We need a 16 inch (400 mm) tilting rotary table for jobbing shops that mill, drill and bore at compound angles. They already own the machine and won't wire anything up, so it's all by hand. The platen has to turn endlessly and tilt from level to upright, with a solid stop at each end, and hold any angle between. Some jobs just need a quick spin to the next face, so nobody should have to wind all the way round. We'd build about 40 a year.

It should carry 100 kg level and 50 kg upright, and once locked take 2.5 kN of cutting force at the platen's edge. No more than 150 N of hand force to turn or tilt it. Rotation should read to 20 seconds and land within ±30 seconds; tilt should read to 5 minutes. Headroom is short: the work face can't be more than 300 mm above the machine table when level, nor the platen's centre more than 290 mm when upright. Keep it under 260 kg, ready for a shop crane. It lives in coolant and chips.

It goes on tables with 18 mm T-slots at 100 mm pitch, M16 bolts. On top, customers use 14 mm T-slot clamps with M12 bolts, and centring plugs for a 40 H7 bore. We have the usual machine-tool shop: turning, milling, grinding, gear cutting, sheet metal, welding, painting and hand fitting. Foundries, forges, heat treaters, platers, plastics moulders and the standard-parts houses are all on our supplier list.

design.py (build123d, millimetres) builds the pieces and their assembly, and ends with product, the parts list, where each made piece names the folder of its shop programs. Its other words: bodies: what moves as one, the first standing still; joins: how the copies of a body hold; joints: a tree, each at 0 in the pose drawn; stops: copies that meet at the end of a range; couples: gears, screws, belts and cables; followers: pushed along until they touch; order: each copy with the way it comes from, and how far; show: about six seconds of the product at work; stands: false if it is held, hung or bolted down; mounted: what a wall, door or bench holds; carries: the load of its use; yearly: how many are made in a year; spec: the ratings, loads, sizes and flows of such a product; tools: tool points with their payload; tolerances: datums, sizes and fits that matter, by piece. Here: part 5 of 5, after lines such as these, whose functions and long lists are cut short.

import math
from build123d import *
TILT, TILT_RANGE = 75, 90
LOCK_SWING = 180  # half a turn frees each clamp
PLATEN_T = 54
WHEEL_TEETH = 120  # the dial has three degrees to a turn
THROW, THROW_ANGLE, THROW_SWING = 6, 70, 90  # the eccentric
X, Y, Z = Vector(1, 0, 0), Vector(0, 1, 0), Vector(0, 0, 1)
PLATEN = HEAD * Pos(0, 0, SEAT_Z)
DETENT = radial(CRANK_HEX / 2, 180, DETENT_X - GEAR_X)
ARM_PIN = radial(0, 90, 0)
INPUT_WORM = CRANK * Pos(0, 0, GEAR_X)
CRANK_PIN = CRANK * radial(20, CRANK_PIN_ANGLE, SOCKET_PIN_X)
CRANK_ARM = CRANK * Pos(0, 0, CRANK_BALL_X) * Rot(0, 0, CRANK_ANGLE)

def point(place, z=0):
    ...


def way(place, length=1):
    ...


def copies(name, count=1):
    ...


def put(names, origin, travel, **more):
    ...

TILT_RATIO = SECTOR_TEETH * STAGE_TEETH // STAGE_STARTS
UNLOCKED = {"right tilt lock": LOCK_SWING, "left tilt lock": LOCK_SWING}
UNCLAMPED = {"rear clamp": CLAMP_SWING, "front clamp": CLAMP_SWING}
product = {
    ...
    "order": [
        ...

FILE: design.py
        put(copies("Vernier screw", 3), X, 25),
        put("Tilt scale-1", X, 15),
        put([*copies("Scale screw", 3), "Centre cap-1"], X, 30),
        put("Trunnion cover-1", -X, 15),
        put(copies("Trunnion cover screw", 3), -X, 30),
        put(["Detent body-1", "Detent ball-1"], way(INPUT_WORM * DETENT, -1), 35),
        {"group": "hand crank", "steps": [
            {"put": ["Crank socket-1"]},
            put("Crank hub-1", X, 35),
            put("Crank spring pin-1", way(CRANK_PIN), 45),
            put("Crank arm-1", CRANK_ARM.x_axis.direction, 40),
            put("Arm spring pin-1", way(CRANK_ARM * ARM_PIN), 45),
            {"group": "crank's grip", "steps": [{"put": ["Grip pin-2"]}, put("Grip-2", -X, 85)]},
            put("@crank's grip", X, 20),
        ]},
        put("@hand crank", X, 30),
        put(["Eye bolt-1", "Eye bolt-4"], -Y, 25),
        put(["Eye bolt-2", "Eye bolt-3"], Y, 70),
        put("Type plate-1", X, 10),
        put("Origin plate-1", X, 10),
        put(copies("Grooved pin", 4), X, 10),
    ],
    "show": [
        {"move": {**UNLOCKED, **UNCLAMPED}, "seconds": 0.4},
        {"move": {"crank": TILT * TILT_RATIO}, "seconds": 2},
        {"move": {"handwheel": -90 * WHEEL_TEETH}, "seconds": 1.7, "steady": True},
        {"move": {"crank": (TILT - 45) * TILT_RATIO}, "seconds": 1.3},
        {"move": {**dict.fromkeys((*UNLOCKED, *UNCLAMPED), 0), "sleeve clamp": LOCK_SWING}, "seconds": 0.4},
        {"move": {"throw-out": THROW_SWING}, "seconds": 0.6},
    ],
    "spec": {
        "grams": 215000,
        "mates": [["Platen-1", "T-slot 14"]],
        "work": [{"drive": "crank", "by": "hand", "out": "tilt", "travel": TILT_RANGE, "newtons": 285000},  # 285 N m, the weight of head and work
                 {"drive": "handwheel", "by": "hand", "out": "rotation", "travel": 360 / WHEEL_TEETH, "newtons": 120000}],  # 120 N m at the platen
        "loads": [{"on": "Platen-1", "newtons": 1200, "way": [0, 0, -1], "at": point(PLATEN, PLATEN_T)},
                  {"joint": "crank", "newton_metres": 12},  # a hand's full force at a stop; 3.5 raise the head with 120 kg of work
                  {"joint": "handwheel", "newtons": 200},
                  *[{"joint": name, "newton_metres": 40} for name in UNCLAMPED]],  # 250 N on the wrench
    },
}
